Operators of base stations and small data cabinets run their equipment on −48 V DC and need mains conversion and battery backup in one rack unit. We need a 1U DC power shelf. It takes two of our rectifiers, shares their output among protected loads, floats one battery and reports its state on a local display and over a network. The battery must be cut off near 43 V, but a failed control unit must never drop the loads. Rectifiers, control unit and load protection are changed from the front with the bus live.

Our rectifier is fixed: 106 wide, 41 high, 270 mm deep, 2 kg. Its long edges are rebated 10 wide and 3 deep. It has a 1.6 mm card edge at the rear and a spring latch on its left side. Its own fan blows front to rear. A pair loses 250 W.

We assemble and test in-house, and buy from board houses, moulders, foundries, platers, machinists, cable makers, sheet-metal shops, extruders and electrical distributors.

| Target | Value |
|---|---|
| Volume | 3,000 a year |
| Factory cost, without rectifiers | €400; special tools €40,000 in all |
| Rack | 19 in, IEC 60297: 482.6 across, M6 at 465.1 × 31.75, under 450 behind the rails, 44 high at most |
| Reach from rail face | 400 mm behind, 50 mm in front, without cables |
| Mass, without rectifiers | 7 kg at most |
| Support | front rails only; rear sag under 1 mm with both rectifiers |
| Output | 6 kW at 53.5 V, 58 V at most |
| Battery alone | 4.8 kW down to 43 V |
| Loads | four, 50 A each |
| Mains | 90 to 290 V AC, single phase |
| Exhaust opening behind rectifiers | 30 cm² free |
| Cabinet air | up to 55 °C |
| Touch safety | IP20; 12 mm finger reaches nothing over 60 V, bays empty |
| Earth path, any panel | under 0.1 Ω |

**Design reasoning**

**Currents first, then millimetres**

6,000 W at 53.5 V is 112 A. The battery is as hard a case: 4,800 W at 43 V is also 112 A, so I size that branch for a 125 A breaker, which carries 125 × 43 = 5.4 kW. On the mains side, 6,250 W at 230 V is 27 A, or 13.6 A a rectifier.

Height is the tightest size. A 41 mm rectifier under a 44 mm limit leaves 3 mm for floor, cover and play. Sheet of 1.5 mm would use all of it. I take 1 mm galvanised steel and a 43.6 mm body, which gives 41.6 mm inside and 0.6 mm of play, part of which the powder coat takes.

Across the front I have 442 mm inside the tray. Two bays with their walls take the left 221 mm. Five breakers take 117 mm at the right, and an 85.4 mm wide controller fits between.

**Load protection that comes out live**

Fixed breakers with rear studs are cheaper, but changing one means opening the shelf and undoing lugs on a live bus. I choose plug-in hydraulic-magnetic breakers: four of 63 A, 20 mm wide, and one of 125 A, 30 mm wide. Their sprung jaws grip 3 mm copper fingers. Each slides on a floor rib, stops against a moulded shroud, and is locked by a pawl in a window of the cover. Pulling the button 2 mm past off withdraws the pawl.

The jaws settle the conductors too. Cables would need a lug and a bend for each of ten poles. Instead, bars of 26 × 3 mm tinned copper carry the fingers directly. 125 A in 78 mm² is 1.6 A/mm²; across an 8.7 mm clinch-nut hole, 51.9 mm² remains and it is 2.4 A/mm². The return bar lies on top, because it is the earthed pole and its bolt head comes within 3.1 mm of the cover. The negative bars lie 14 mm lower.

The battery current runs from its breaker through a contactor, a link bar and a shunt to the negative bar. An ordinary contactor needs a live coil to stay closed, so a dead controller would drop the battery. A magnetically latching one stays where it was put. The shunt sits on the bus side, so its sense leads keep the boards' ground when the contactor opens. Each thin lead leaves its bar through a 2 A fuse.

**Getting 112 A and the hot air past each other**

The rectifiers plug in where their air comes out. A backplane standing across the rear would block the exhaust, and at 41.6 mm high, three 0.175 mm copper layers a pole give only 21.8 mm², or 5.1 A/mm². I lay the board flat on 6 mm standoffs. It is 68 mm deep, and I estimate 28 mm² at its narrowest, 4 A/mm², to be confirmed by test. The sockets stand 12 mm above it and leave 21.4 mm of free height for the air.

The rear panel has 220 hexagonal holes, 4.3 mm across flats, behind the bays. At 16.0 mm² each that is 35 cm². In 55 °C air, removing 250 W at a 15 K rise takes 250 / (1.08 × 1005 × 15) = 0.015 m³/s, about 4.4 m/s through the holes.

Mains stays off the boards. A shrouded terminal faces a window in the rear panel, and the plate with the cable gland slides back along the cable, so the installer wires the shelf in its rack. Double-insulated wires run to each socket, with the live through a fuse for each bay. Ordinary 250 V fuses fall short of 290 V, so these are 500 V, 25 A ceramic ones.

**Bays that refuse a plain-edged box**

Keys 2.5 mm high are pressed into floor and cover at the mouth. They leave 36.6 mm, which a rebated rectifier passes and a plain 41 mm box does not. Lanced tabs stop the rectifier at 270 mm.

A folded sheet wall between the bays would need its feet and screw collars in the rectifiers' 3 mm rebates, with under 1 mm to spare. I use a 5 mm aluminium extrusion with tapped flanges, screwed through floor and cover. The same profile makes the controller's guide and the divider beside the battery breaker, so one die serves three pieces and ties the open front together. The centre wall can be 1 mm sheet, since its feet turn towards the controller.

On the left, the clinch nuts of the rack ear stand 2 mm into the tray. A 2.2 mm rib carries the rectifier past them, and a pad of the same height around the latch window lets both bays latch alike.

An open bay admits a 12.5 mm ball, so each gets a push-in blank of 1 mm galvanised sheet for the time when no rectifier is in. Its face stops against the edges of floor and cover. Its two legs are folded 1 mm too wide a side and press on the bay's walls with about 12 N each. At a friction of 0.2 they hold 2 × 12 × 0.2 = 4.8 N, against a weight of 0.3 N. The blank stays uncoated, so the legs also earth it. Slots 11 mm wide give fingertips a hold and let the shelf breathe on battery alone. With one rectifier in, they let some of its warm air back to the front, which the heat test must cover.

**A controller with twenty contacts**

Pulling a 2 × 10 card edge by its face is awkward, so a lever works against a fixed pin in the guide. The pin lies 7.9 mm below the pivot; 38° of swing moves the controller about 8 mm. Near home, a hand 20.5 mm above the pivot presses on the pin with about 2.4 times its own force. A captive thumb screw holds the lever shut. The socket floats 0.5 mm on a baffle that also closes the bay. A sprung finger earths the tray on a bare track.

**Hanging it from the front**

Between the body and the 450 mm opening there is 3 mm a side. The ears are 2 mm steel with countersunk M4 screws, 448 mm across. The cover's skirts begin behind them. I set the ears 26 mm back from the front edge, which shortens the overhang by as much.

Shelf and rectifiers weigh 9.9 kg and put roughly 7 Nm on each ear. Over 31.75 mm that is 220 N at a rack screw. With a 10 mm lever on half the ear's height, 220 × 10 / (21.8 × 2² / 6) gives about 150 MPa at the bend. This is close to the yield of the softest galvanised sheet, so the ears are of S350GD, whose 350 MPa is 2.3 times the stress. It is harder to fold, so a trial bend must show no cracks before the load test. It is no stiffer either, so the sag gains nothing from it.

**Making and assembling 3,000**

The tool budget rules out press dies for the large sheets. Tray, cover, panels and controller tray are turret-punched, bent and powder-coated. Ears, lever, inlet plate and copper are laser-cut. That leaves two moulds, shroud and key, and one extrusion die. One ear, turned over, serves both sides.

Powder would insulate the joints, so it is masked at studs, seams, under the ears and where the bay blanks press. Cover, lid and rear panel also get their own earth wires, and the mains earth has a stud to itself.

Assembly runs from the floor up: clinched hardware, liner, boards, insulators, shroud, lower bars, contactor and shunt, then the return bar. Centre wall, baffle, bay wall, divider and rear panel follow. The controller slides in with its lever shut, before its guide, whose pin then enters the fork from the side. Then come the breaker partition, breakers, cover, lid, ears and bay blanks.

**Check against the brief**

- Volume: the processes suit 3,000 a year.
- Cost and tools: not costed; quotes must be set against €400 and €40,000 before release. Punched sheet, one spar profile, one ear and only two moulds serve them.
- Rack: met where the rail's edge is rounded by at least 1 mm, to clear the ear's bend. Are your rails like that? A sharper edge needs an inside bend of 1 mm, not 2. 482.6 mm across, 8.5 mm long slots that take M6 at 465.1 × 31.75, 448 mm behind the rails, 43.7 mm high with labels, to which powder and folding may add 0.3 mm at most.
- Reach: met in service, 347 mm behind the rail face to the gland's end and 40 mm in front with a button pulled out. The controller's open lever stands about 57 mm out, but only during a swap, when the whole 131 mm of the controller must come out that way.
- Mass: met, 5.9 kg.
- Sag: to be worked out for ear and tray side together, then tested, with the ear's bend as the weak spot.
- Output: the bars run at 2.4 A/mm² or less; their heating and the backplane's are to be tested. Your rectifiers must hold the 58 V limit; please confirm that they do.
- Battery: met by rating, 5.4 kW at 43 V. The densest copper is the contactor's own lead at its bolt holes, 34 mm² and 3.7 A/mm².
- Control: display, network jack and latching contactor are drawn. Float, reports and the cut-off near 43 V need circuits and software that aren't in the model yet. These must also keep a faulty controller from opening the contactor above 43 V.
- Live changes: all three kinds plug in from the front, and a breaker comes out only when off. Plugging rectifiers and controller into a live bus is to be tested.
- Loads: met, four at 63 A each; the rectifiers limit their steady sum to 112 A.
- Mains: voltage met by rating; the sockets, at 300 V, have the least margin. Full output is missed at the low end: in 55 °C air I load a bay's 25 A fuse to about 20 A, which its maker must confirm. That passes 3,125 W only from 156 V up, so below that the rectifiers must cut their power. Do yours, and is 2 × 20 × 90 × 6,000 / 6,250 = 3.5 kW enough at 90 V?
- Exhaust: met, 35 cm².
- 55 °C: to be tested at full load, on one rectifier with the other bay blanked, and on the battery alone, without fans.
- Touch: the finger limit is met on dimensions. The bus is under 60 V if the rectifiers keep to 58 V, mains parts are shrouded, the socket funnels are 5.4 mm high and the vents under 5 mm. An open bay admits a 12.5 mm ball, so IP20 as an enclosure needs a rectifier or a blank in each; the blank's widest opening is 11 mm.
- Earth: to be tested on every panel.

I accept some trade-offs. A blown mains fuse is changed from the rear. A breaker pulls out by hand, but its load wires need a screwdriver. One hazard I don't accept: the battery breaker's wires stay live from the battery. The hazard remains until you confirm a fused isolator there, of 160 A and 80 V DC and able to break the battery's short-circuit current. The installation sheet must require it, and the wiring label must say to open it before they are loosened; neither is written yet. Tray, cover and rear panel are too large to tumble, so the sheet shop must brush their blanks before bending, a step not every shop has.

design.py (build123d, millimetres) builds the pieces and their assembly, and ends with product, the parts list, where each made piece names the folder of its shop programs. Its other words: bodies: what moves as one, the first standing still; joins: how the copies of a body hold; joints: a tree, each at 0 in the pose drawn; after: joints that move first; holds_by: the pair that keeps a setting, or hand, or load; stops: copies that meet at the end of a range; followers: pushed along until they touch; cables: drawn only; order: each copy with the way it comes from, and how far; show: about six seconds of the product at work; stands: false if it is held, hung or bolted down; mounted: what a wall, door or bench holds; comes_out: pulls right out; pushed: stays until it is moved on; bends: pressed aside as the other moves; carries: the load of its use; yearly: how many are made in a year; spec: the ratings, loads, sizes and flows of such a product; turn: leaves its place by turning; tools: tool points with their payload. Part 1 of 2:

FILE: design.py
"""1U -48 V DC power shelf: two rectifier bays, a plug-in controller and five plug-in breakers."""
from math import atan2, degrees, radians, tan

from build123d import *


UP, DOWN, LEFT, RIGHT, FRONT, REAR = (0, 0, 1), (0, 0, -1), (-1, 0, 0), (1, 0, 0), (0, -1, 0), (0, 1, 0)
CUT = Mode.SUBTRACT
ON, UNDER = (Align.CENTER, Align.CENTER, Align.MIN), (Align.CENTER, Align.CENTER, Align.MAX)


def at(x, y, z, way=UP, along=None):
    """A place whose z points along way, and whose x along along."""
    return Plane((x, y, z), x_dir=along or (REAR if way[0] else RIGHT), z_dir=way).location


# Case. The cut edges of tray, cover and rear panel are broken by brushing before the coat, and drawn square
T = 1  # sheet, and inside bend radius
WIDTH, DEPTH, HEIGHT = 444, 350, 43.6
SIDE, MID, ROOF = WIDTH / 2, HEIGHT / 2, HEIGHT - T
CLEAR = {3: 3.4, 4: 4.5, 6: 6.6}  # clearance holes
SINK = {3: 4.5, 4: 7}  # small countersunk heads
NUT_HOLE = {4: 5.4, 6: 8.7}  # of clinch nuts
COLLAR = 1.1  # height of a collar tapped M3
PLAY = 0.6  # between coated pieces: the powder takes 0.24 of it
STANDOFF_D, DECK = 4.2, 6  # clinch standoffs M3 x 6
LID_X, LID_Y, LID_GAP = (-4, 101), 205, 0.3
PRY_SLOT = (3, 40)
LABELS = {"Warning": (-57, 58, 258, 38), "Rating": (-121, 94, 138, 32), "Wiring": (108, 64, 70, 42)}  # middle, size
FILM = 0.1

# Ears: rack 19 1U to IEC 60297, slots for M6 at 465.1 x 31.75
PANEL, RACK_X, RACK_Z, RACK_SLOT = 482.6, 465.1, 31.75, (8.5, 6.8)
EAR_T, EAR_R, EAR_Y, EAR_LEG = 2, 2, 26, 38
EAR_HOLES = [(y, z) for y in (13, 30) for z in (-13, 13)]  # behind the ear's face and above its middle
SLOT_X = RACK_X / 2 + 0.75
SKIRT_X, SKIRT_Y = SIDE + PLAY / 2 + T, EAR_Y + EAR_LEG + 2  # the cover's skirts begin behind the ears

# Bays for rectifiers of 106 x 41 x 270, the maker's own size, whose long edges are rebated 10 x 3 for the keys
BAY_W, BAY_DEPTH, SPAR_W = 106 + PLAY, 270, 5
RIB_H, RIB_Y, WALL_RIB_TOP, LATCH_PAD = 2.2, 142, (226, 4), (12, 16)  # carry a rectifier past the ear's nuts
BAYS = [T - SIDE + RIB_H + BAY_W / 2 + i * (BAY_W + SPAR_W) for i in range(2)]
BAY_WALL, CENTRE_WALL, BREAKER_WALL = sum(BAYS) / 2, BAYS[1] + (BAY_W + T) / 2, 99.5
KEY_X, KEY_W, KEY_H, KEY_L = [BAY_WALL, -3.2], 14, 2.5, 10  # keys pressed into the mouth
LATCH_Y, LATCH_L, LATCH_H = 15, 6, 12
LATCH_WINDOW = (LATCH_Y - LATCH_L / 2, LATCH_Y + LATCH_L / 2, MID - LATCH_H / 2, MID + LATCH_H / 2)
BLANK_L, BLANK_LEG_H, BLANK_H = 22, 36, 43  # the legs pass between the keys, the face stops on floor and cover
BLANK_SLOT, BLANK_PITCH, BLANK_SLOTS = (11, 26), 14, 7  # too narrow for a ball of 12.5
PEG, PEG_Y, CROSS_T = 8, 58, 2  # pegs, and the shroud's wall
TAB_W, TAB_L, TAB_HOLE, TAB_Y, RELIEF = 12, 11, 6.5, [137, 240], 1.5
LANCE_W, LANCE_L = 12, 5
SOCKET_W, SOCKET_H, SOCKET_FEET, SOCKET_MAINS = 84, 12, 92, [-11, -22, -33]  # wire entries for PE, N and L

# Rear panel
FLANGE, REAR_SCREW_Y = 13, DEPTH - 7.5
REAR_FOOT_X, REAR_COVER_X, REAR_LID_X = [-205, -70, 70, 205], [-205, -110, -14, 111, 205], [6, 91]
VENT_AF, VENT_PITCH, VENT_ROWS, VENT_FIELDS = 4.3, 5.5, 11, [(-210, 20), (105, 4)]  # left end, columns
MAINS_X, GLAND_D, INLET_PLATE, INLET_WINDOW = 25, 25, (60, 39), (41, 31)
FUSE_X, FUSE_D, FUSE_L = [66, 89], 16, 38
SIDE_SCREW_Y, SIDE_SCREW_Z = [80, 185, 290], MID + 12

# Earthing: each stud's piece and place, and the angles of its lugs. The first stud takes the mains earth alone
BONDS = [("Tray", at(24, 248, 0), [90]), ("Tray", at(28, 208, 0), [-90, 0, 90]), ("Cover", at(28, 170, HEIGHT, DOWN), [0]),
         ("Lid", at(70, 222, HEIGHT, DOWN), [180]), ("Rear panel", at(-13, DEPTH, MID, FRONT), [180])]
LUG_T, LUG_L, LUG_D, TOOTHED_T, LAND_D = 0.8, 15, 4.4, 1, 14
LUGS = [stud * Pos(0, 0, T + TOOTHED_T + i * LUG_T) * Rot(0, 0, angle) for _, stud, angles in BONDS for i, angle in enumerate(angles)]

# Breakers, the maker's own size, with jaws for 3 mm fingers
LOAD_W, BATTERY_W, BREAKER_L, BREAKER_TOP = 20, 30, 110, ROOF - 0.4
LOAD_X, BATTERY_X = [110.4 + 20.4 * i for i in range(4)], 202.6
POLES = [(x, 14) for x in LOAD_X] + [(BATTERY_X, 24)]  # middle, width of its fingers
BUTTON_Z, BUTTON_H, BUTTON_OUT, BUTTON_TRAVEL, BUTTON_PULL = 10, 14, 10, 6, 2
PAWL_Y, PAWL_W, PAWL_L, PAWL_TRAVEL = 12.5, 8, 3, 1.3
RAIL_Y, RAIL_L, RAIL_W, RAIL_H = 58, 84, 2, 1.5
DIVIDER_X = 184.6
SHROUD_X, SHROUD_DEPTH, SHROUD_PEGS = (100.6, 218.8), 8, [121, 195]

# Busbars of 26 x 3
BAR_T, BAR_W, BAR_R, LOW_BAR, HIGH_BAR = 3, 26, 4, 17, 31
FINGER_Y, SPINE_Y, ARM_Y, BOLT_Y = 96, 135, 285, [164, 224]
JAW_Z = [LOW_BAR + BAR_T / 2, HIGH_BAR + BAR_T / 2]
JAW_ROOM, JAW_STRIP, JAW_GRIP = 3.6, 0.6, 0.35
JAWS = [Pos(0, FINGER_Y, z) * Rot(0, turn, 0) for z in JAW_Z for turn in (0, 180)]  # a leaf on each face of both fingers
SENSE_Y, SENSE_Z, SENSE_D, SENSE_L, SENSE_ROOM = 102, sum(JAW_Z) / 2, 2, 17, 2.2  # a status pin for each breaker, which makes last
NEGATIVE_X, RETURN_X = LOAD_X[0] + 6, 136
SHUNT_X, CONTACTOR_X = 167, 200  # the shunt is on the bus side, so its sense wires stay at the boards' ground when the contactor opens
SHUNT_Y, SHUNT_TAP, SHUNT_BOSS = sum(BOLT_Y) / 2, 14, 5
BUS_TERMINALS = [(NEGATIVE_X, 318), (66, ARM_Y)]  # negative, return; both bolts are free from above
LOW_POSTS = [(147, SPINE_Y), (114, 215), (BATTERY_X, SPINE_Y), ((SHUNT_X + CONTACTOR_X) / 2, BOLT_Y[1])]
HIGH_POST, EARTHING_POST = (141, BOLT_Y[0]), (141, 222)  # an insulator, and a brass post of M6 that earths the positive return
JOINTS = [(x, y) for y in BOLT_Y for x in (SHUNT_X, CONTACTOR_X)]
POST_LEAD, POST_DEPTHS = 1.2, {4: (7.5, 6), 6: (11.5, 9)}  # plain over the stud's neck; tapped below and above
# Each thin lead leaves its bar through a fuse: bus, battery and return for the controls, then the shunt's two sense leads
TAP_L, TAP_D = 33, 7
TAPS = [Pos(*point, z) * Rot(0, 0, angle) for point, z, angle in (
    (LOW_POSTS[1], LOW_BAR + BAR_T, 90), (LOW_POSTS[2], LOW_BAR + BAR_T, 180), (HIGH_POST, HIGH_BAR + BAR_T, 90),
    *[((SHUNT_X, SHUNT_Y + s * SHUNT_TAP), LOW_BAR + 2 * BAR_T + SHUNT_BOSS, angle) for s, angle in ((-1, 110), (1, 50))])]

# Boards of the shelf (left, right, front, rear)
BOARD_T, BACKPLANE_T, BOARD_HOLE, LINER_T = 1.6, 3.2, 3.2, 0.5
BACKPLANE_TOP, SIGNAL_TOP = DECK + BACKPLANE_T, DECK + BOARD_T
BACKPLANE, SIGNAL_BOARD = (-216, 130, 274, 342), (134, 219, 241, 338)
SOCKET_Y, MAINS_Y, MAINS_PITCH, MAINS_FEET, MAINS_LEVELS, FOOT_H = 286, 308, 12.7, 46, (8, 18), 3
FOOT_HOLES = ([(x + s * SOCKET_FEET / 2, SOCKET_Y) for x in BAYS for s in (-1, 1)]
              + [(MAINS_X + s * MAINS_FEET / 2, MAINS_Y) for s in (-1, 1)])  # the sockets and the mains terminal are screwed through the board
BACKPLANE_HOLES = [(-211, 334), (-110, 334), (84, 304), (124, 334)]
SIGNAL_HOLES = [(154, 246), (214, 246), (139, 322), (214, 322)]
BUS_PINS, BUS_PIN_D, BUS_BODY = [(2.54 * i, 2.54 * j) for i in range(-2, 3) for j in range(-2, 3)], 1.2, 14
TERMINAL_X, TERMINAL_Y, TERMINAL_PITCH, TERMINAL_POLES, TERMINAL_H = 176, 327, 3.81, 16, 24
TERMINAL_W = TERMINAL_PITCH * TERMINAL_POLES + 2
CAN_PLUG, RIBBON_PLUG, FEED_PLUG, PLUG_PITCH = (97, 282), (160, 261), (139, 274), 2.5
SENSE_PLUG, SHUNT_PLUG, COIL_PLUG = (169, 246), (188, 246), (202, 246)
SENSE_PITCH = 2  # the status plug is a JST PH, the others are XH: it can't be swapped with the feed's five ways

# Controller
CONTROLLER_X, FACE_Y, CONTROLLER_L, CONTROLLER_TOP, BROW = (4.6, 90), -3, 118, ROOF - PLAY, 8
CARD_X = sum(CONTROLLER_X) / 2
OVERLAY, OVERLAY_T = (5.2, 85.3, 3.2, 39.6), 0.25
SKIN_Y = FACE_Y - OVERLAY_T
JACK_X, JACK_W, JACK_H, JACK_Z = 17.3, 19.2, 23.4, T + DECK + BOARD_T
JACK_DEPTH, JACK_LAMPS = 11.1, [(s * 6.2, 20.7) for s in (-1, 1)]
SCREEN, SCREEN_W, SCREEN_H = (48.8, 18.7), 35, 27
LAMPS, LAMP_D = [(SCREEN[0] + 0.6 + 13 * i, 36) for i in (-1, 0, 1)], 2
KEYS, KEY_D, KEY_FLANGE = [(76.4, 8 + 6.7 * i) for i in range(4)], 5, 6.2
SWITCH_H, SWITCH_TRAVEL, KEY_PLAY = 2.5, 0.2, 0.25  # the play keeps a key from holding its switch shut
KEY_TRAVEL = KEY_PLAY + SWITCH_TRAVEL
DISPLAY_BOARD, DISPLAY_Y = (27.7, 85.5, 3, 40), FACE_Y + DECK
DISPLAY_HOLES, DISPLAY_PLUG = [(31.6, 36), (71, 36), (81.6, 18)], (49, 20)
PROCESSOR_BOARD, PROCESSOR_PLUG = (6.5, 82.5, 8, CONTROLLER_L), (49, 24)
PROCESSOR_HOLES = [(x, y) for x in (12.5, 78) for y in (30, 112)]  # the first earths the jack's shell
CARD_W, CARD_L, CARD_PITCH, CARD_POLES = 27.5, 10, 2.54, 10
CARD_Z, CARD_SOCKET, CARD_EARS, CARD_EAR_T = T + DECK + BOARD_T / 2, (34, 9), 44, 3
BAFFLE_Y, BAFFLE_FEET, LEAD_CLIP = CONTROLLER_L + 8.5, 52, (90, 264)
GUIDE_Y, GUIDE_Z, GUIDE_TOP = 64, MID + 6, (104, 4, CONTROLLER_X[0] - PLAY - CENTRE_WALL - T / 2)  # a rib in the centre partition
EARTH_FINGER = (22, 10)  # y and z
LEVER_X, LEVER_T, LEVER_R, LEVER_OPEN = 86.95, 1.5, 1.2, 38
LEVER_SLOT = (85.5, 88, 5.5, 38.6)
PIVOT, CATCH, CATCH_D, CATCH_TIP, LOW_WALL = (13, 15.5), (15, 7.6), 3, 84.6, 5.5
LOCK, LOCK_HOLE, LOCK_TAB, LOCK_TURNS, FERRULE_H = (82, 36), 4.8, 4, 5, 0.8

# Spars of one extrusion tie floor to cover and stiffen the open front: x, front, rear, screws
SPAR_WEB, SPAR_FLANGE, SPAR_DRILL, SPAR_TAP, SPAR_CORNER, CATCH_SEAT = 2, 10, 8, 6.5, 2, CATCH_D - 0.03
SPARS = {"Bay partition": (BAY_WALL, 0, BAY_DEPTH, [28, 137, 250]),
         "Controller guide": (CONTROLLER_X[1] + PLAY + SPAR_W / 2, 2, 116, [24, 100]),
         "Divider": (DIVIDER_X, 0, BREAKER_L - 1, [24, 65])}
KEY_NOTCH = (KEY_L + SPAR_CORNER, KEY_H + 0.3)

# Screws, each with z out of its head
WALL_TABS = {CENTRE_WALL: ([1, 1], [1, 1]), BREAKER_WALL: ([-1, -1], [1, -1])}  # the sides of feet and heads
FEET, HEADS = ([(x + s * TAB_HOLE, y) for x, tabs in WALL_TABS.items() for s, y in zip(tabs[k], TAB_Y)] for k in (0, 1))
SPAR_HOLES = [(x, y) for x, _, _, ys in SPARS.values() for y in ys]
SPAR_FEET, SPAR_HEADS = [at(*p, 0, DOWN) for p in SPAR_HOLES], [at(*p, HEIGHT) for p in SPAR_HOLES]
BAFFLE_HOLES = [(CARD_X + s * BAFFLE_FEET / 2, BAFFLE_Y + 7.5) for s in (-1, 1)]
FLOOR_SCREWS = [at(x, y, 0, DOWN) for x, y in FEET + BAFFLE_HOLES + [(x, REAR_SCREW_Y) for x in REAR_FOOT_X]]
COVER_SCREWS = [at(x, y, HEIGHT) for x, y in HEADS[::2] + [(x, REAR_SCREW_Y) for x in REAR_COVER_X]]
LID_SCREWS = [at(x, y, HEIGHT) for x, y in HEADS[1::2] + [(x, REAR_SCREW_Y) for x in REAR_LID_X]]
SIDE_SCREWS = [at(s * SKIRT_X, y, SIDE_SCREW_Z, (s, 0, 0)) for s in (-1, 1) for y in SIDE_SCREW_Y]
EAR_SCREWS = [at(s * (SIDE + EAR_T), EAR_Y + y, MID + z, (s, 0, 0)) for s in (-1, 1) for y, z in EAR_HOLES]
INLET_SCREWS = [at(MAINS_X + s * (INLET_PLATE[0] / 2 - 4.5), DEPTH + T, MID, REAR) for s in (-1, 1)]
CARD_SCREWS = [at(CARD_X + s * CARD_EARS / 2, BAFFLE_Y - CARD_EAR_T, CARD_Z, FRONT) for s in (-1, 1)]
FLOOR_STANDOFFS = FOOT_HOLES + BACKPLANE_HOLES + SIGNAL_HOLES


def behind(places, depth):
    """The places, moved to the far side of the sheets that they stand on."""
    return [place * at(0, 0, -depth, DOWN) for place in places]


def studs(piece):
    return [stud for name, stud, _ in BONDS if name == piece]


# Forms in sheet, each with z the way it rises
KEY_FORM, RAIL_TOP = (KEY_W, KEY_L, KEY_H), (RAIL_L, RAIL_W, RAIL_H)
FLOOR_KEYS, COVER_KEYS = ([at(x, KEY_L / 2, z, way) for x in KEY_X] for z, way in ((T, UP), (ROOF, DOWN)))
RAILS = [at(x, RAIL_Y, T, UP, REAR) for x, _ in POLES]
WALL_RIB, LATCH_SEAT, GUIDE_RIB = at(T - SIDE, RIB_Y, MID, RIGHT), at(T - SIDE, LATCH_Y, MID, RIGHT), at(T / 2, GUIDE_Y, GUIDE_Z, RIGHT)
LANCE_REACH = (LANCE_L - T) / 2
LANCES = ([at(x + s * 22, BAY_DEPTH - LANCE_REACH, T, UP, LEFT) for x in BAYS for s in (-1, 1)]  # rectifier stops
          + [at(CARD_X + s * 28, CONTROLLER_L - LANCE_REACH, T, UP, LEFT) for s in (-1, 1)])  # controller stops
SIDE_COLLARS = behind(SIDE_SCREWS, SKIRT_X - SIDE + T)
REAR_COLLARS = ([at(x, REAR_SCREW_Y, 2 * T) for x in REAR_FOOT_X] + [at(x, REAR_SCREW_Y, ROOF - T, DOWN) for x in REAR_COVER_X + REAR_LID_X]
                + behind(INLET_SCREWS, 2 * T))
BAFFLE_COLLARS = [at(*p, 2 * T) for p in BAFFLE_HOLES] + behind(CARD_SCREWS, CARD_EAR_T + T)
LOCK_COLLAR = at(LOCK[0], FACE_Y + T, LOCK[1], REAR)
VENTS = [(x + VENT_PITCH * 3 ** 0.5 * (i + j % 2 / 2), MID + VENT_PITCH / 2 * (j - VENT_ROWS // 2))
         for x, columns in VENT_FIELDS for i in range(columns) for j in range(VENT_ROWS)]


def tab_collars(wall):
    feet, heads = WALL_TABS[wall]
    return ([at(s * TAB_HOLE, y, 2 * T) for s, y in zip(feet, TAB_Y)]
            + [at(s * TAB_HOLE, y, ROOF - T, DOWN) for s, y in zip(heads, TAB_Y)])


def raised(places, height):
    return [place * Pos(0, 0, height) for place in places]


# Earthing lands, where the powder is kept off the zinc; each with z out of its face
LANDS = {"Tray": raised(studs("Tray") + [at(*EARTHING_POST, 0)], T) + raised(EAR_SCREWS, -EAR_T) + behind(FLOOR_SCREWS + SIDE_COLLARS, T) + raised([LATCH_SEAT], RIB_H),
         "Cover": raised(studs("Cover"), T) + behind(COVER_SCREWS + SIDE_SCREWS, T),
         "Lid": raised(studs("Lid"), T) + behind(LID_SCREWS, T),
         "Rear panel": raised(studs("Rear panel"), T) + behind(REAR_COLLARS, T),
         "Inlet plate": INLET_SCREWS + behind(INLET_SCREWS, T),
         "Ear": [at(0, y, z, LEFT) for y, z in EAR_HOLES] + [at(SLOT_X - SIDE, 0, 0, FRONT)],
         "Centre partition": behind(tab_collars(CENTRE_WALL), T) + [at(T / 2, EARTH_FINGER[0] + 4, EARTH_FINGER[1], RIGHT), at(-T / 2, BLANK_L, EARTH_FINGER[1], LEFT)],
         "Breaker partition": behind(tab_collars(BREAKER_WALL), T),
         "Baffle": behind(BAFFLE_COLLARS[:2], T),
         "Controller tray": [at(CONTROLLER_X[0], y, EARTH_FINGER[1], LEFT) for y in range(40, CONTROLLER_L, 10)]}  # the earth finger's track


# Features

def patch(x0, x1, y0, y1, r=0, mode=Mode.ADD):
    with Locations(((x0 + x1) / 2, (y0 + y1) / 2)):
        size = abs(x1 - x0), abs(y1 - y0)
        RectangleRounded(*size, r, mode=mode) if r else Rectangle(*size, mode=mode)


def block(x0, x1, y0, y1, z0, z1, mode=Mode.ADD):
    with Locations(((x0 + x1) / 2, (y0 + y1) / 2, (z0 + z1) / 2)):
        Box(abs(x1 - x0), abs(y1 - y0), abs(z1 - z0), mode=mode)


def circles(points, d, mode=CUT):
    with Locations(*points):
        Circle(d / 2, mode=mode)


def holes(places, d, depth=T):
    with Locations(*places):
        Cylinder(d / 2, depth, align=UNDER, mode=CUT)


def bent(points, t=T, r=T):
    """Section of a bent sheet, by its middle line."""
    points = [Vector(p) for p in points]
    with BuildSketch() as section:
        with BuildLine():
            start = points[0]
            for corner, following in zip(points[1:], points[2:]):
                before, after = (corner - start).normalized(), (following - corner).normalized()
                setback = (r + t / 2) * tan(radians(before.get_angle(after) / 2))
                Line(start, corner - before * setback)
                start = TangentArc(corner - before * setback, corner + after * setback, tangent=before) @ 1
            Line(start, points[-1])
        trace(line_width=t)
    return section.sketch


def countersinks(places, m=3, t=T):
    with Locations(*places):
        CounterSinkHole(CLEAR[m] / 2, SINK[m] / 2, t, 90)


def collars(places):
    with Locations(*places):
        Cylinder((3 + T) / 2, COLLAR, align=ON)
    holes(raised(places, COLLAR), 3, COLLAR + T)


def pressed(places, bump):
    add([place * bump for place in places])
    add([place * bump for place in raised(places, -T)], mode=CUT)


def emboss(places, length, width, height):
    with BuildPart() as bump:
        with BuildSketch():
            RectangleRounded(length + 2 * height, width + 2 * height, T / 2 + height)
        extrude(amount=height, taper=45)
    pressed(places, bump.part)


def bridges(places, length, width, height):
    with BuildPart() as bump:
        with BuildSketch(Plane.XZ):
            Trapezoid(length, height, 45, align=(Align.CENTER, Align.MIN))
        extrude(amount=width / 2, both=True)
    pressed(places, bump.part)


def lances(places):
    with Locations(*places):
        block(-LANCE_W / 2, LANCE_W / 2, -LANCE_L / 2, LANCE_L / 2, -T, 0, CUT)
        block(-LANCE_W / 2, LANCE_W / 2, -(LANCE_L + T) / 2, -LANCE_REACH, -T, LANCE_L - T / 2)

def peg_slots(z):
    """Seats of the pegs of partitions and shroud."""
    with Locations(*[(x, PEG_Y, z) for x in WALL_TABS]):
        Box(T + PLAY, PEG + PLAY, T, align=ON, mode=CUT)
    with Locations(*[(x, BREAKER_L + CROSS_T / 2, z) for x in SHROUD_PEGS]):
        Box(PEG + PLAY, CROSS_T + PLAY, T, align=ON, mode=CUT)


def plate(edges, t, r, points=(), d=BOARD_HOLE):
    with BuildPart() as part:
        with BuildSketch():
            patch(*edges, r)
            if points:
                circles(points, d)
        extrude(amount=t)
    return part.part


# Case

def make_tray():
    x = SIDE - T / 2
    with BuildPart() as tray:
        with BuildSketch(Plane.XZ):
            add(bent([(-x, ROOF - T), (-x, T / 2), (x, T / 2), (x, ROOF - T)]))
        extrude(amount=-DEPTH)
        with Locations((-x, 0, 0), (x, 0, 0)):  # carry the cover ahead of its skirts
            block(-T / 2, T / 2, 0, SKIRT_Y - 3, ROOF - T, ROOF)
        bridges(FLOOR_KEYS, *KEY_FORM)
        emboss(RAILS, *RAIL_TOP)
        emboss([WALL_RIB], *WALL_RIB_TOP, RIB_H)
        emboss([LATCH_SEAT], *LATCH_PAD, RIB_H)
        block(-SIDE, T + RIB_H - SIDE, *LATCH_WINDOW, CUT)
        lances(LANCES)
        holes(raised(EAR_SCREWS, -EAR_T), NUT_HOLE[4])
        collars(SIDE_COLLARS)
        countersinks(FLOOR_SCREWS + SPAR_FEET)
        holes(on_level(FLOOR_STANDOFFS, T), STANDOFF_D)
        holes(on_level(LOW_POSTS + [HIGH_POST], T) + raised(studs("Tray"), T), 4)
        holes(on_level([EARTHING_POST], T), 6)
        peg_slots(0)
    return tray.part

def make_cover():
    x = SKIRT_X - T / 2
    with BuildPart() as cover:
        with BuildSketch(Plane.XZ):
            add(bent([(-x, 2 * T), (-x, ROOF + T / 2), (x, ROOF + T / 2), (x, 2 * T)]))
        extrude(amount=-DEPTH)
        for s in (-1, 1):  # the ears lie on the tray itself
            block(s * (SKIRT_X - 3 * T), s * SKIRT_X, 0, SKIRT_Y, 0, HEIGHT, CUT)
        block(PLAY / 2 - SIDE, SIDE - PLAY / 2, 0, SKIRT_Y - 3, ROOF, HEIGHT)
        bridges(COVER_KEYS, *KEY_FORM)
        block(*LID_X, LID_Y, DEPTH, ROOF, HEIGHT, CUT)
        countersinks(COVER_SCREWS + SIDE_SCREWS + SPAR_HEADS)
        holes(raised(studs("Cover"), T), 4)
        peg_slots(ROOF)
        with Locations(*[(x, PAWL_Y, ROOF) for x, _ in POLES]):  # seats of the breakers' pawls
            Box(PAWL_W + 2, PAWL_L + 2 * PLAY, T, align=ON, mode=CUT)
    return cover.part


def make_lid():
    """Gives access to the earth studs and the inner wiring."""
    with BuildPart() as lid:
        block(LID_X[0] + LID_GAP, LID_X[1] - LID_GAP, LID_Y + LID_GAP, DEPTH, ROOF, HEIGHT)
        block(LID_X[0], LID_X[0] + PRY_SLOT[0], LID_Y, LID_Y + PRY_SLOT[1], ROOF, HEIGHT, CUT)
        countersinks(LID_SCREWS)
        holes(raised(studs("Lid"), T), 4)
    return lid.part


def make_rear_panel():
    cell, y = extrude(RegularPolygon(VENT_AF / 2, 6, major_radius=False), T), DEPTH - T / 2
    with BuildPart() as panel:
        with BuildSketch(Plane.YZ):
            add(bent([(DEPTH - FLANGE, 1.5 * T), (y, 1.5 * T), (y, ROOF - T / 2), (DEPTH - FLANGE, ROOF - T / 2)]))
        extrude(amount=SIDE - 2 * T, both=True)
        collars(REAR_COLLARS)
        holes([at(x, DEPTH, MID, REAR) for x in FUSE_X], FUSE_D + 0.2)
        holes(raised(studs("Rear panel"), T), 4)
        with BuildSketch(Plane.XZ.offset(-DEPTH)):
            with Locations((MAINS_X, MID)):
                Rectangle(*INLET_WINDOW)
            with Locations((TERMINAL_X, DECK + BOARD_T + TERMINAL_H / 2)):
                Rectangle(TERMINAL_W + 1, TERMINAL_H + 1)
        extrude(amount=T, mode=CUT)
        add([at(x, DEPTH, z, FRONT) * cell for x, z in VENTS], mode=CUT, clean=False)
    return panel.part


def make_inlet_plate():
    """Carries the gland, and slides back along the cable: the mains terminal is wired through its window, in the rack."""
    with BuildPart() as inlet:
        with BuildSketch(Plane.XZ.offset(-DEPTH)), Locations((MAINS_X, MID)):
            RectangleRounded(*INLET_PLATE, 2)
            Circle(GLAND_D / 2 + 0.2, mode=CUT)
        extrude(amount=T, dir=REAR)
        holes(INLET_SCREWS, CLEAR[3])
    return inlet.part


def partition(x, flange_to, length, key):
    """A wall with a flange at the front, room for the keys, and pegs and tabs for floor and cover."""
    with BuildPart() as wall:
        with BuildSketch(Plane.YZ):
            patch(2 * T, length, T + key, ROOF - key)
            patch(KEY_NOTCH[0], length, T, ROOF)
            patch(PEG_Y - PEG / 2, PEG_Y + PEG / 2, 0, HEIGHT)
            with Locations(*[(y, z) for y in TAB_Y for z in (T, ROOF)]):
                Rectangle(TAB_W + 2 * RELIEF, 8 * T, mode=CUT)
        extrude(amount=T / 2, both=True)
        with BuildSketch(Plane.XY.offset(T + key)):
            add(bent([(flange_to - x, T / 2), (0, T / 2), (0, 3 * T)]))
        extrude(amount=ROOF - T - 2 * key, dir=UP)
        for sides, z, root in zip(WALL_TABS[x], (1.5 * T, ROOF - T / 2), (6 * T, ROOF - 5 * T)):
            for s, y in zip(sides, TAB_Y):
                with BuildSketch(Plane.XZ.offset(-y)):
                    add(bent([(0, root), (0, z), (s * TAB_L, z)]))
                extrude(amount=TAB_W / 2, both=True)
        collars(tab_collars(x))
    return wall.part


def make_centre_partition():
    with BuildPart() as wall:
        add(partition(CENTRE_WALL, CONTROLLER_X[0] - PLAY, BAY_DEPTH, KEY_H))
        emboss([GUIDE_RIB], *GUIDE_TOP)
    return wall.part


def make_breaker_partition():
    return partition(BREAKER_WALL, CONTROLLER_X[1] + PLAY, TAB_Y[1] + 16, 0)


def make_baffle():
    """Carries the controller's socket, and shuts its bay against fingers and warm air."""
    left, right, y, feet = CENTRE_WALL + T, BREAKER_WALL - T, BAFFLE_Y + T / 2, BAFFLE_FEET / 2 + 8
    with BuildPart() as baffle:
        with BuildSketch(Plane.YZ.offset(CARD_X)):
            add(bent([(BAFFLE_Y + FLANGE, 1.5 * T), (y, 1.5 * T), (y, ROOF - PLAY)]))
        extrude(amount=feet, both=True)
        block(left, right, BAFFLE_Y, BAFFLE_Y + T, 4 * T, ROOF - PLAY)
        with Locations((CARD_X, BAFFLE_Y, T)):
            Box(CARD_SOCKET[0] + 2, 2 * FLANGE, CARD_Z + CARD_SOCKET[1] / 2, align=ON, mode=CUT)
        collars(BAFFLE_COLLARS)
    return baffle.part


def spar_holes(name):
    return [at(0, y, z, way) for y in SPARS[name][3] for z, way in ((T, DOWN), (ROOF, UP))]


def make_spar(name):
    """Two tapped flanges, and a web that steps from one side to the other."""
    _, front, rear, _ = SPARS[name]
    with BuildPart() as spar:
        with BuildSketch(Plane.XZ.offset(-front)):
            patch(-SPAR_W / 2, SPAR_W / 2, T, ROOF)
            for s in (-1, 1):
                patch(s * (SPAR_WEB - SPAR_W / 2), s * SPAR_W, MID + s * SPAR_WEB / 2, MID + s * (MID - T - SPAR_FLANGE), mode=CUT)
        extrude(amount=rear - front, dir=REAR)
        holes(spar_holes(name), 2.5, SPAR_DRILL)
        holes(spar_holes(name), 3, SPAR_TAP)
    return spar.part


def make_bay_partition():
    length, depth = KEY_NOTCH
    with BuildPart() as wall:
        add(make_spar("Bay partition"))
        with BuildSketch(Plane.YZ):
            for z in (T, ROOF):
                patch(-length, length, z - depth, z + depth, SPAR_CORNER)
            patch(*LATCH_WINDOW, SPAR_CORNER)
        extrude(amount=SPAR_W, both=True, mode=CUT)
    return wall.part


def make_controller_guide():
    with BuildPart() as guide:
        add(make_spar("Controller guide"))
        holes([at(SPAR_W / 2, *CATCH, RIGHT)], CATCH_SEAT, SPAR_W)
    return guide.part


def make_ear():
    """The right ear, from the tray's side; turned over, it is the left one."""
    with BuildPart() as ear:
        with BuildSketch():
            add(bent([(PANEL / 2 - SIDE, EAR_T / 2), (EAR_T / 2, EAR_T / 2), (EAR_T / 2, EAR_LEG)], EAR_T, EAR_R))
        extrude(amount=MID, both=True)
        fillet(ear.edges().filter_by(Axis.Y).group_by(Axis.X)[-1] + ear.edges().filter_by(Axis.X).group_by(Axis.Y)[-1], 1.5)
        with BuildSketch(Plane.XZ):
            with Locations(*[(SLOT_X - SIDE, s * RACK_Z / 2) for s in (-1, 1)]):
                SlotOverall(*RACK_SLOT)
            circles([(SLOT_X - SIDE, 0)], 6, Mode.ADD)
        extrude(amount=-EAR_T, mode=CUT)
        countersinks([at(EAR_T, y, z, RIGHT) for y, z in EAR_HOLES], 4, EAR_T)
    return ear.part


def make_bay_blank():
    """Closes a bay without a rectifier. Its legs are folded 1 mm wide a side, and drawn as the bay's walls hold them."""
    x = (BAY_W - T) / 2
    with BuildPart() as blank:
        with BuildSketch():
            add(bent([(-x, BLANK_L), (-x, -T / 2), (x, -T / 2), (x, BLANK_L)]))
        extrude(amount=BLANK_LEG_H / 2, both=True)
        block(3 * T - BAY_W / 2, BAY_W / 2 - 3 * T, -T, 0, -BLANK_H / 2, BLANK_H / 2)
        with BuildSketch(Plane.XZ), GridLocations(BLANK_PITCH, BLANK_PITCH, BLANK_SLOTS, 1):
            RectangleRounded(*BLANK_SLOT, 1)
        extrude(amount=T, mode=CUT)
    return blank.part


def make_label(name):
    _, _, length, width = LABELS[name]
    return plate((-length / 2, length / 2, -width / 2, width / 2), FILM, 2)


# Power path

def make_shroud():
    """Stops the breakers, and holds each busbar finger in line and apart from the next."""
    with BuildPart() as shroud:
        with BuildSketch(Plane.XZ) as wall:
            patch(*SHROUD_X, T, ROOF, 1.5)
            for x in SHROUD_PEGS:
                patch(x - PEG / 2, x + PEG / 2, 0, HEIGHT)
            chamfer([v for v in wall.vertices() if abs(v.Y - MID) > MID - T / 2], 0.6)
            for z in (LOW_BAR, HIGH_BAR):
                for x, w in POLES:
                    patch(x - w / 2 - 0.5, x + w / 2 + 0.5, z - 0.15, z + BAR_T + 0.15, 0.5, CUT)
        extrude(amount=-CROSS_T)
        with BuildSketch(Plane.XZ.offset(-CROSS_T)):
            patch(*SHROUD_X, T, ROOF, 1.5)
        extrude(amount=SHROUD_DEPTH - CROSS_T, dir=REAR, taper=1)
        ribs = [SHROUD_X[0] + 0.9] + [(a + b) / 2 for a, b in zip(LOAD_X, LOAD_X[1:])] + [DIVIDER_X, SHROUD_X[1] - 0.9]
        with BuildPart(mode=CUT) as pockets:
            with BuildSketch(Plane.XZ.offset(-CROSS_T)):
                for left, right in zip(ribs, ribs[1:]):
                    patch(left + 0.8, right - 0.8, T + 1.7, ROOF - 1.7, 1)
            extrude(amount=SHROUD_DEPTH, dir=REAR, taper=-1)
            fillet(pockets.edges().group_by(Axis.Y)[0], 0.6)
        with Locations(*[at(x, CROSS_T, SENSE_Z, REAR) for x, _ in POLES]):  # seats of the status pins
            Cone(2.2, 2.1, 3, align=ON)
            Hole(SENSE_D / 2 - 0.01)
    return shroud.part


def comb(poles):
    """A spine with a pointed finger for each breaker."""
    with BuildSketch() as outline:
        for x, w in poles:
            patch(x - w / 2, x + w / 2, FINGER_Y, SPINE_Y)
        chamfer(outline.vertices().group_by(Axis.Y)[0], 1.5)
        patch(poles[0][0] - poles[0][1] / 2, poles[-1][0] + poles[-1][1] / 2, SPINE_Y - BAR_W / 2, SPINE_Y + BAR_W / 2)
    return outline.sketch


def run(start, end):
    """A straight length of bar that reaches half its width past two points."""
    (x0, x1), (y0, y1) = sorted((start[0], end[0])), sorted((start[1], end[1]))
    patch(x0 - BAR_W / 2, x1 + BAR_W / 2, y0 - BAR_W / 2, y1 + BAR_W / 2)


def make_negative_bar():
    with BuildPart() as bar:
        with BuildSketch():
            add(comb(POLES[:4]))
            run((NEGATIVE_X, SPINE_Y), BUS_TERMINALS[0])
            run((SHUNT_X, SPINE_Y), JOINTS[0])
            circles(LOW_POSTS[:2], CLEAR[4])
            circles(BUS_TERMINALS[:1], CLEAR[6])
            circles(JOINTS[:1], NUT_HOLE[6])
        extrude(amount=BAR_T)
    return bar.part


def make_return_bar():
    x, drop, z = BUS_TERMINALS[1][0], HIGH_BAR - LOW_BAR, BAR_T / 2
    with BuildPart() as bar:
        with BuildSketch():
            add(comb(POLES))
            run((RETURN_X, SPINE_Y), (RETURN_X, ARM_Y))
            circles([HIGH_POST], CLEAR[4])
            circles([EARTHING_POST], CLEAR[6])
        extrude(amount=BAR_T)
        with BuildSketch(Plane.XZ.offset(-ARM_Y)):  # steps down at 45 degrees to its terminal
            add(bent([(RETURN_X, z), (x + 16 + drop, z), (x + 16, z - drop), (x - BAR_W / 2, z - drop)], BAR_T, BAR_R))
        extrude(amount=BAR_W / 2, both=True)
        holes([(x, ARM_Y, BAR_T - drop)], CLEAR[6], BAR_T)
    return bar.part


def make_battery_bar():
    with BuildPart() as bar:
        with BuildSketch():
            add(comb(POLES[4:]))
            run((CONTACTOR_X, SPINE_Y), JOINTS[1])
            circles(LOW_POSTS[2:3], CLEAR[4])
            circles(JOINTS[1:2], NUT_HOLE[6])
        extrude(amount=BAR_T)
    return bar.part


def make_link_bar():
    with BuildPart() as bar:
        with BuildSketch():
            run(*JOINTS[2:])
            circles(LOW_POSTS[3:], CLEAR[4])
            circles(JOINTS[2:], NUT_HOLE[6])
        extrude(amount=BAR_T)
    return bar.part


def make_backplane():
    with BuildPart() as board:
        add(plate(BACKPLANE, BACKPLANE_T, 2, FOOT_HOLES + BACKPLANE_HOLES))
        with Locations(*BUS_TERMINALS), Locations(*BUS_PINS):
            Hole(BUS_PIN_D / 2)
    return board.part


def make_liner():
    left, right, front, _ = BACKPLANE
    return plate((left - 3, right + 2, front, DEPTH - FLANGE - 6), LINER_T, 2, FOOT_HOLES + BACKPLANE_HOLES[2:3], 5)


def make_signal_board():
    return plate(SIGNAL_BOARD, BOARD_T, 2, SIGNAL_HOLES)


# Controller

def face_openings():
    with BuildSketch() as openings:
        with Locations((JACK_X, JACK_Z + JACK_H / 2)):
            Rectangle(JACK_W + 1, JACK_H + 1)
        with Locations(SCREEN):
            Rectangle(SCREEN_W + 0.8, SCREEN_H + 0.8)
        circles(KEYS, KEY_D + 0.4, Mode.ADD)
        circles(LAMPS, LAMP_D + 0.9, Mode.ADD)
    return openings.sketch


def make_controller_tray():
    left, right = CONTROLLER_X
    face, top, front = FACE_Y + T / 2, CONTROLLER_TOP - T / 2, FACE_Y + T + 0.2  # the walls stand close behind the face, and take its load
    with BuildPart() as tray:
        with BuildSketch(Plane.XZ.offset(-front)):
            add(bent([(left + T / 2, CONTROLLER_TOP), (left + T / 2, 1.5 * T), (right - T / 2, 1.5 * T), (right - T / 2, CONTROLLER_TOP)]))
        extrude(amount=CONTROLLER_L - front, dir=REAR)
        block(left + 2 * T, right - 2 * T, FACE_Y, FACE_Y + 2 * T, T, 2 * T, CUT)
        block(left, right, FACE_Y, BROW + 1, CONTROLLER_TOP - 2.5 * T, HEIGHT, CUT)
        with BuildSketch(Plane.YZ.offset(right)):  # the right wall passes under the catch pin
            patch(CATCH[0] - CATCH_D / 2 - 1, CONTROLLER_L, LOW_WALL, CATCH[1] + CATCH_D / 2 + 0.4)
            patch(PIVOT[0] + 7, CONTROLLER_L, LOW_WALL, HEIGHT)
        extrude(amount=-T, mode=CUT)
        with BuildSketch(Plane.YZ.offset(left)):
            add(bent([(FACE_Y + 2.5 * T, 1.5 * T), (face, 1.5 * T), (face, top), (BROW, top)]))
        extrude(amount=right - left, dir=RIGHT)
        for x in (left, right):  # corner reliefs
            block(x - 2.5 * T, x + 2.5 * T, FACE_Y, 2 * T, T, 3.5 * T, CUT)
        with BuildSketch(Plane.XZ.offset(-FACE_Y)):
            add(face_openings())
            patch(*LEVER_SLOT)
        extrude(amount=T, dir=REAR, mode=CUT)
        collars([LOCK_COLLAR])
        holes([(*p, 2 * T) for p in PROCESSOR_HOLES] + [at(right, *PIVOT, RIGHT)], STANDOFF_D)
        holes([at(left, *PIVOT, LEFT)], 6)  # for the pivot screw's driver
    return tray.part

def make_overlay():
    with BuildPart() as overlay:
        with BuildSketch():
            patch(*OVERLAY, 1)
            add(face_openings(), mode=CUT)
            circles([LOCK], CLEAR[3])
        extrude(amount=OVERLAY_T)
    return overlay.part


def make_screen_film():
    x, y = SCREEN_W / 2 + 1, SCREEN_H / 2 + 1
    with BuildPart() as film:
        with BuildSketch():
            patch(-x, x, -y, y, 0.8)
            patch(0, x + 5, 6.5, 11.5, 1.5)  # peel tab
        extrude(amount=FILM)
    return film.part


def make_lever():
    """Pull handle. Its fork takes the shelf's catch pin: the rear prong drives the controller home and locks it, the front one ejects it."""
    front, tab, top, (x, z) = SKIN_Y + LEVER_R, SKIN_Y - LEVER_T / 2, LEVER_SLOT[3] - 0.4, (LOCK[0] - LEVER_X, LOCK[1])
    lean = degrees(atan2(CATCH[0] - PIVOT[0], PIVOT[1] - CATCH[1]))
    heel = (0.8, 7.9)  # lands on the controller's floor when the lever is open
    with BuildPart() as lever:
        with BuildSketch(Plane.YZ):
            Polygon(heel, (14.7, 2.5), (17.5, 4.3), (19.6, 5.8), (20, 14), (17, 20), (4, 28), (4, top), (front, top), (front, 22), align=None)
            with Locations(Pos(*CATCH) * Rot(0, 0, lean) * Pos(0, -4)):
                SlotCenterToCenter(10, CATCH_D + 0.3, 90, mode=CUT)
            circles([PIVOT], STANDOFF_D + 0.4)
        extrude(amount=LEVER_T / 2, both=True)
        with BuildSketch(Plane.XY.offset(z - LOCK_TAB)):
            add(bent([(0, 0), (0, tab), (-2.4, tab)], LEVER_T, LEVER_R))
        extrude(amount=top - z + LOCK_TAB, dir=UP)
        with BuildSketch(Plane.XZ.offset(-SKIN_Y)):
            with Locations((x, z)):
                Circle(LOCK_TAB)
            patch(x, LOCK_TAB, z - LOCK_TAB, z + LOCK_TAB)
            patch(-2.3, LOCK_TAB, z - LOCK_TAB, z + LOCK_TAB, mode=CUT)
            circles([(x, z)], LOCK_HOLE)
        extrude(amount=LEVER_T)
    return lever.part


def make_key():
    with BuildPart() as key:
        Cylinder(KEY_FLANGE / 2, 1, align=UNDER)
        Cylinder(1.5, DECK - T - SWITCH_H - KEY_PLAY, align=UNDER)
        with BuildSketch():
            Circle(KEY_D / 2)
        extrude(amount=4, taper=1)
        fillet(key.edges().sort_by(Axis.Z)[-1], 0.8)
    return key.part


def make_display_board():
    return plate(DISPLAY_BOARD, BOARD_T, 1, DISPLAY_HOLES)

def make_processor_board():
    with BuildPart() as board:
        with BuildSketch() as outline:
            patch(*PROCESSOR_BOARD)
            patch(PROCESSOR_BOARD[0], JACK_X + JACK_W / 2, FACE_Y + 2, PROCESSOR_BOARD[2])  # tongue under the jack
            patch(CARD_X - CARD_W / 2, CARD_X + CARD_W / 2, CONTROLLER_L, CONTROLLER_L + CARD_L)  # card edge
            fillet(outline.vertices(), 1)
            circles(PROCESSOR_HOLES, BOARD_HOLE)
        extrude(amount=BOARD_T)
    return board.part


# Bought parts

def cross_recess(z, span):
    with Locations(Pos(0, 0, z), Pos(0, 0, z) * Rot(0, 0, 90)):
        Box(span, span / 5, span / 3, align=UNDER, mode=CUT)


def make_flat_screw(m, length):
    with BuildPart() as screw:
        Cone(m / 2, SINK[m] / 2, (SINK[m] - m) / 2, align=UNDER)
        Cylinder(m / 2, length, align=UNDER)
        cross_recess(0, 0.8 * m)
    return screw.part


def make_pan_screw(m, length):
    d, height = {3: (5.6, 2.4), 4: (8, 3.1)}[m]
    with BuildPart() as screw:
        Cylinder(d / 2, height, align=ON)
        fillet(screw.edges().sort_by(Axis.Z)[-1], height / 2)
        Cylinder(m / 2, length, align=UNDER)
        cross_recess(height, m)
    return screw.part


def make_hexagon(af, height, bore=0, shank=0):
    """Nuts, posts, and bolts of M6."""
    with BuildPart() as hexagon:
        with BuildSketch():
            RegularPolygon(af / 2, 6, major_radius=False)
        extrude(amount=height)
        if bore:
            Hole(bore / 2)
        if shank:
            Cylinder(3, shank, align=UNDER)
    return hexagon.part


def make_post(level, m):
    foot, head = POST_DEPTHS[m]
    with BuildPart() as post:
        add(make_hexagon(14, level - T))
        holes([at(0, 0, 0, DOWN)], CLEAR[m], POST_LEAD)
        holes([at(0, 0, 0, DOWN)], m, foot)
        holes([at(0, 0, level - T)], m, head)
    return post.part


def make_weld_standoff():
    with BuildPart() as standoff:
        Cylinder(2.5, DECK - T, align=ON)
        holes([(0, 0, DECK - T)], 3, 4)
    return standoff.part


def make_earth_finger():
    """Drawn so far into the controller's wall that it still presses when the controller has taken up its play."""
    t, reach = 0.25, CONTROLLER_X[0] - CENTRE_WALL - T / 2 + PLAY + 0.2
    with BuildPart() as finger:
        with BuildSketch():
            add(bent([(t / 2, 0), (t / 2, 8), (reach, 20), (reach - 2, 24)], t))
        extrude(amount=4, both=True)
    return finger.part


def make_clip():
    with BuildPart() as clip:
        Box(12, 12, 1.5, align=ON)
        Box(6, 8, 8, align=ON)
        holes([at(3, 0, 4.2, RIGHT)], 5, 6)
        block(-3, 3, -1.5, 1.5, 4.2, 8, CUT)
    return clip.part


def make_ring(d, height, bore=0, shank_d=0, shank=0.9):
    # studs, standoffs, clinch nuts and washers, without their flush heads, undercuts, teeth and cones
    with BuildPart() as ring:
        Cylinder(d / 2, height, align=ON)
        if shank_d:
            Cylinder(shank_d / 2, shank, align=UNDER)
        if bore:
            Hole(bore / 2)
    return ring.part


def make_thumb_screw():
    """Low enough for a fingertip to pass on its way to the top key."""
    radius, height = 3.5, 3
    with BuildPart() as screw:
        Cylinder(radius, height, align=ON)
        chamfer(screw.edges().sort_by(Axis.Z)[-1], 0.5)
        with PolarLocations(radius + 0.1, 18):
            Cylinder(0.35, height, align=ON, mode=CUT)
        Cylinder(1.5, FERRULE_H + LEVER_T + LOCK_TURNS / 2, align=UNDER)
        cross_recess(height, 4)
    return screw.part


def make_gland():
    with BuildPart() as gland:
        add(make_hexagon(30, 5))
        Cylinder(14, 24, align=ON)
        fillet(gland.edges().sort_by(Axis.Z)[-1], 5)
        add(Pos(0, 0, 9) * make_hexagon(30, 9))
        Cylinder(GLAND_D / 2, 8, align=UNDER)
        Hole(7.5)
        Cylinder(7.5, 1, align=ON)  # membrane, which the mains cable pierces
    return gland.part


def make_fuse_holder():
    with BuildPart() as holder:
        Cylinder(9.5, 3, align=ON)
        Cylinder(8, 14, align=ON)  # the cap, which comes off with the fuse
        block(-5, 5, -0.6, 0.6, 12.5, 14, CUT)
        Cylinder(FUSE_D / 2, 9, align=UNDER)
        Cylinder(FUSE_D / 2 - 1, FUSE_L, align=UNDER)  # with its two sleeved tabs
    return holder.part


def make_lug(length, d):
    """A ring with a crimp barrel, or with the sleeve of a fuse."""
    with BuildPart() as lug:
        Cylinder(4.5, LUG_T, align=ON)
        block(0, 9, -2, 2, 0, LUG_T)
        block(8, length, -d / 2, d / 2, 0, d)
        chamfer(lug.edges().filter_by(Axis.X).group_by(Axis.Z)[-1], d / 4)
        Hole(2.15)
    return lug.part


def make_breaker(width, finger):
    with BuildPart() as case:
        block(-width / 2, width / 2, 0, BREAKER_L, T, BREAKER_TOP)
        chamfer(case.edges().filter_by(Axis.Z), 0.6)
        with BuildSketch(Plane.XZ):  # two wire entries, each with a hole for the screwdriver
            if width == LOAD_W:
                circles([(4.6, 35), (-4.6, 24)], 9, Mode.ADD)
                with Locations((-4.6, 32.4), (4.6, 26.6)):
                    RectangleRounded(4.6, 4.6, 0.6)
            else:
                with Locations((7, 34.6), (-7, 25.6)):
                    RectangleRounded(12, 12, 3)
                circles([(-7, 37), (7, 23.2)], 5, Mode.ADD)
        extrude(amount=-16, mode=CUT)
        block(1.4 - width / 2, width / 2 - 1.4, 0, BUTTON_TRAVEL + 4, BUTTON_Z - BUTTON_H / 2 - 0.1, BUTTON_Z + BUTTON_H / 2 + 0.1, CUT)
        with Locations((0, PAWL_Y, BREAKER_TOP)):
            Box(PAWL_W + 0.2, PAWL_L + 0.2, 1 + PAWL_TRAVEL, align=UNDER, mode=CUT)
        with BuildSketch(Plane.XZ.offset(-12)), Locations((0, T)):  # groove for the rail
            Trapezoid(RAIL_W + 2 * RAIL_H + 2 * PLAY, RAIL_H + 0.5, 45, align=(Align.CENTER, Align.MIN))
        extrude(amount=-BREAKER_L, mode=CUT)
        with Locations(*[(0, 0, z) for z in JAW_Z]):  # rooms of the jaws
            block(-finger / 2 - 1.5, finger / 2 + 1.5, FINGER_Y - 3, BREAKER_L, -JAW_ROOM, JAW_ROOM, CUT)
        block(-3, 3, SENSE_Y - 3, BREAKER_L, SENSE_Z - SENSE_ROOM, SENSE_Z + SENSE_ROOM, CUT)
    return case.part


def make_button(width):
    with BuildPart() as button:
        block(1.5 - width / 2, width / 2 - 1.5, -BUTTON_OUT, 4, -BUTTON_H / 2, BUTTON_H / 2)
        fillet(button.edges().filter_by(Axis.Y), 0.8)
        with BuildSketch(Plane.XZ.offset(BUTTON_OUT)):
            Rectangle(9.5, 8)
        extrude(amount=1.5, dir=REAR, taper=55, mode=CUT)
        holes([at(0, -BUTTON_OUT, 0, FRONT)], 3.4, 3)
    return button.part


def make_pawl():
    with BuildPart() as pawl:
        block(-PAWL_W / 2, PAWL_W / 2, -PAWL_L / 2, PAWL_L / 2, -1, PAWL_TRAVEL)
        chamfer(pawl.edges().filter_by(Axis.X).group_by(Axis.Z)[-1].sort_by(Axis.Y)[-1], 1.2)
    return pawl.part


def make_jaw(width, free, strip, room, reach):
    """A contact leaf with a bead and a flared tip, drawn free: its bead stands so far from the middle of its finger."""
    contact = 0.75 * reach
    leaf = [(-1, room - strip), (contact - strip, free + strip), (contact, free), (reach, room - 0.3 - strip)]
    with BuildPart() as jaw:
        with BuildSketch(Plane.YZ):
            foot = [(-3, room), (-3, strip), (strip - 3, strip), (strip - 3, room - strip)]  # riveted in the breaker
            Polygon(*foot, *leaf, *[(y, z + strip) for y, z in reversed(leaf)], align=None)
        extrude(amount=width / 2, both=True)
    return jaw.part


def make_power_jaw(finger):
    return make_jaw(finger - 2, BAR_T / 2 - JAW_GRIP, JAW_STRIP, JAW_ROOM, BREAKER_L - FINGER_Y - 0.5)


def make_status_pin():
    with BuildPart() as pin:
        Cylinder(SENSE_D / 2, SENSE_L, align=ON)
        chamfer(pin.edges().sort_by(Axis.Z)[0], 0.6)
        with Locations((0, 0, BREAKER_L - SENSE_Y)):
            Cylinder(1.5, 1, align=UNDER)  # bears on the shroud
    return pin.part


def bolted_strap(width, t):
    reach = (BOLT_Y[1] - BOLT_Y[0]) / 2
    return plate((-width / 2, width / 2, -reach - 10, reach + 10), t, 2, [(0, -reach), (0, reach)], CLEAR[6])


def make_contactor():
    with BuildPart() as contactor:
        Box(36, 32, 32)
        fillet(contactor.edges().filter_by(Axis.Z), 3)
        add(bolted_strap(18, BAR_T))
    return contactor.part


def make_shunt():
    with BuildPart() as shunt:
        add(bolted_strap(20, BAR_T))
        block(-10, 10, -10, 10, 0, 1, CUT)  # the manganin element
        with Locations((0, -SHUNT_TAP, BAR_T), (0, SHUNT_TAP, BAR_T)):  # sense terminals
            Cylinder(4, SHUNT_BOSS, align=ON)
            Hole(2)
    return shunt.part


def make_bus_terminal():
    height = LOW_BAR - BACKPLANE_TOP
    with BuildPart() as terminal:
        Box(BUS_BODY, BUS_BODY, height, align=ON)
        holes([(0, 0, height)], 6, height - 0.6)
        with Locations(*BUS_PINS):
            Cylinder(BUS_PIN_D / 2 + 0.02, BACKPLANE_T, align=UNDER)  # compliant pins
    return terminal.part


def ears(pitch):
    add(plate((-pitch / 2 - 4, pitch / 2 + 4, -4, 4), FOOT_H, 1, [(-pitch / 2, 0), (pitch / 2, 0)], CLEAR[3]))


def card_slot(x, width, y, z, depth):
    """A slot for a card of 1.6, behind a funnel."""
    with Locations((x, y + depth / 2, z)):
        Box(width, depth, BOARD_T + 0.2, mode=CUT)
    with BuildPart() as funnel:
        with BuildSketch(Plane.XZ):
            Rectangle(width + 3.6, BOARD_T + 3.8)
        extrude(amount=1.8, dir=REAR, taper=45)
    add(Pos(x, y, z) * funnel.part, mode=CUT)


def make_rectifier_socket():
    """Its DC and data pins are pressed into the backplane; mains and earth come by wire, and never enter the board."""
    mouth = BAY_DEPTH + 1 - SOCKET_Y
    with BuildPart() as socket:
        block(-SOCKET_W / 2, SOCKET_W / 2, mouth, 7, 0, SOCKET_H)
        ears(SOCKET_FEET)
        for x, width in ((-21, 34), (20, 36)):  # mains and earth; DC and data
            card_slot(x, width, mouth, SOCKET_H / 2, 11)
        holes([at(x, 7, SOCKET_H / 2, REAR) for x in SOCKET_MAINS], 4.5, 8)
    return socket.part


def make_card_socket():
    """Floats on the bushes in its ears, and so follows the controller's card."""
    (width, height), y = CARD_SOCKET, CONTROLLER_L + 2.5
    with BuildPart() as socket:
        with Locations((CARD_X, 0, CARD_Z)):
            block(-width / 2, width / 2, y, y + 16, -height / 2, height / 2)
            block(-CARD_EARS / 2 - 4, CARD_EARS / 2 + 4, BAFFLE_Y - CARD_EAR_T, BAFFLE_Y, -height / 2, height / 2)
        card_slot(CARD_X, CARD_W + 0.3, y, CARD_Z, CARD_L - 2)
        holes(CARD_SCREWS, CLEAR[3], CARD_EAR_T)
    return socket.part


def make_mains_terminal():
    """Wire entries and clamp screws face the inlet window; the inner wires leave on the other side."""
    with BuildPart() as terminal:
        Box(3 * MAINS_PITCH, 20, 24, align=ON)
        ears(MAINS_FEET)
        holes([at(i * MAINS_PITCH, s * 10, z, (0, s, 0)) for i in (-1, 0, 1) for s in (-1, 1) for z in MAINS_LEVELS], 8.4, 8)
    return terminal.part


def make_signal_terminal():
    length = DEPTH + 1 - TERMINAL_Y
    with BuildPart() as terminal:
        block(-TERMINAL_W / 2, TERMINAL_W / 2, 0, length, 0, TERMINAL_H)
        with Locations(at(0, length, TERMINAL_H / 2, REAR)), GridLocations(TERMINAL_PITCH, 14, TERMINAL_POLES, 2):
            Box(2.6, 3.4, 8, align=UNDER, mode=CUT)
    return terminal.part
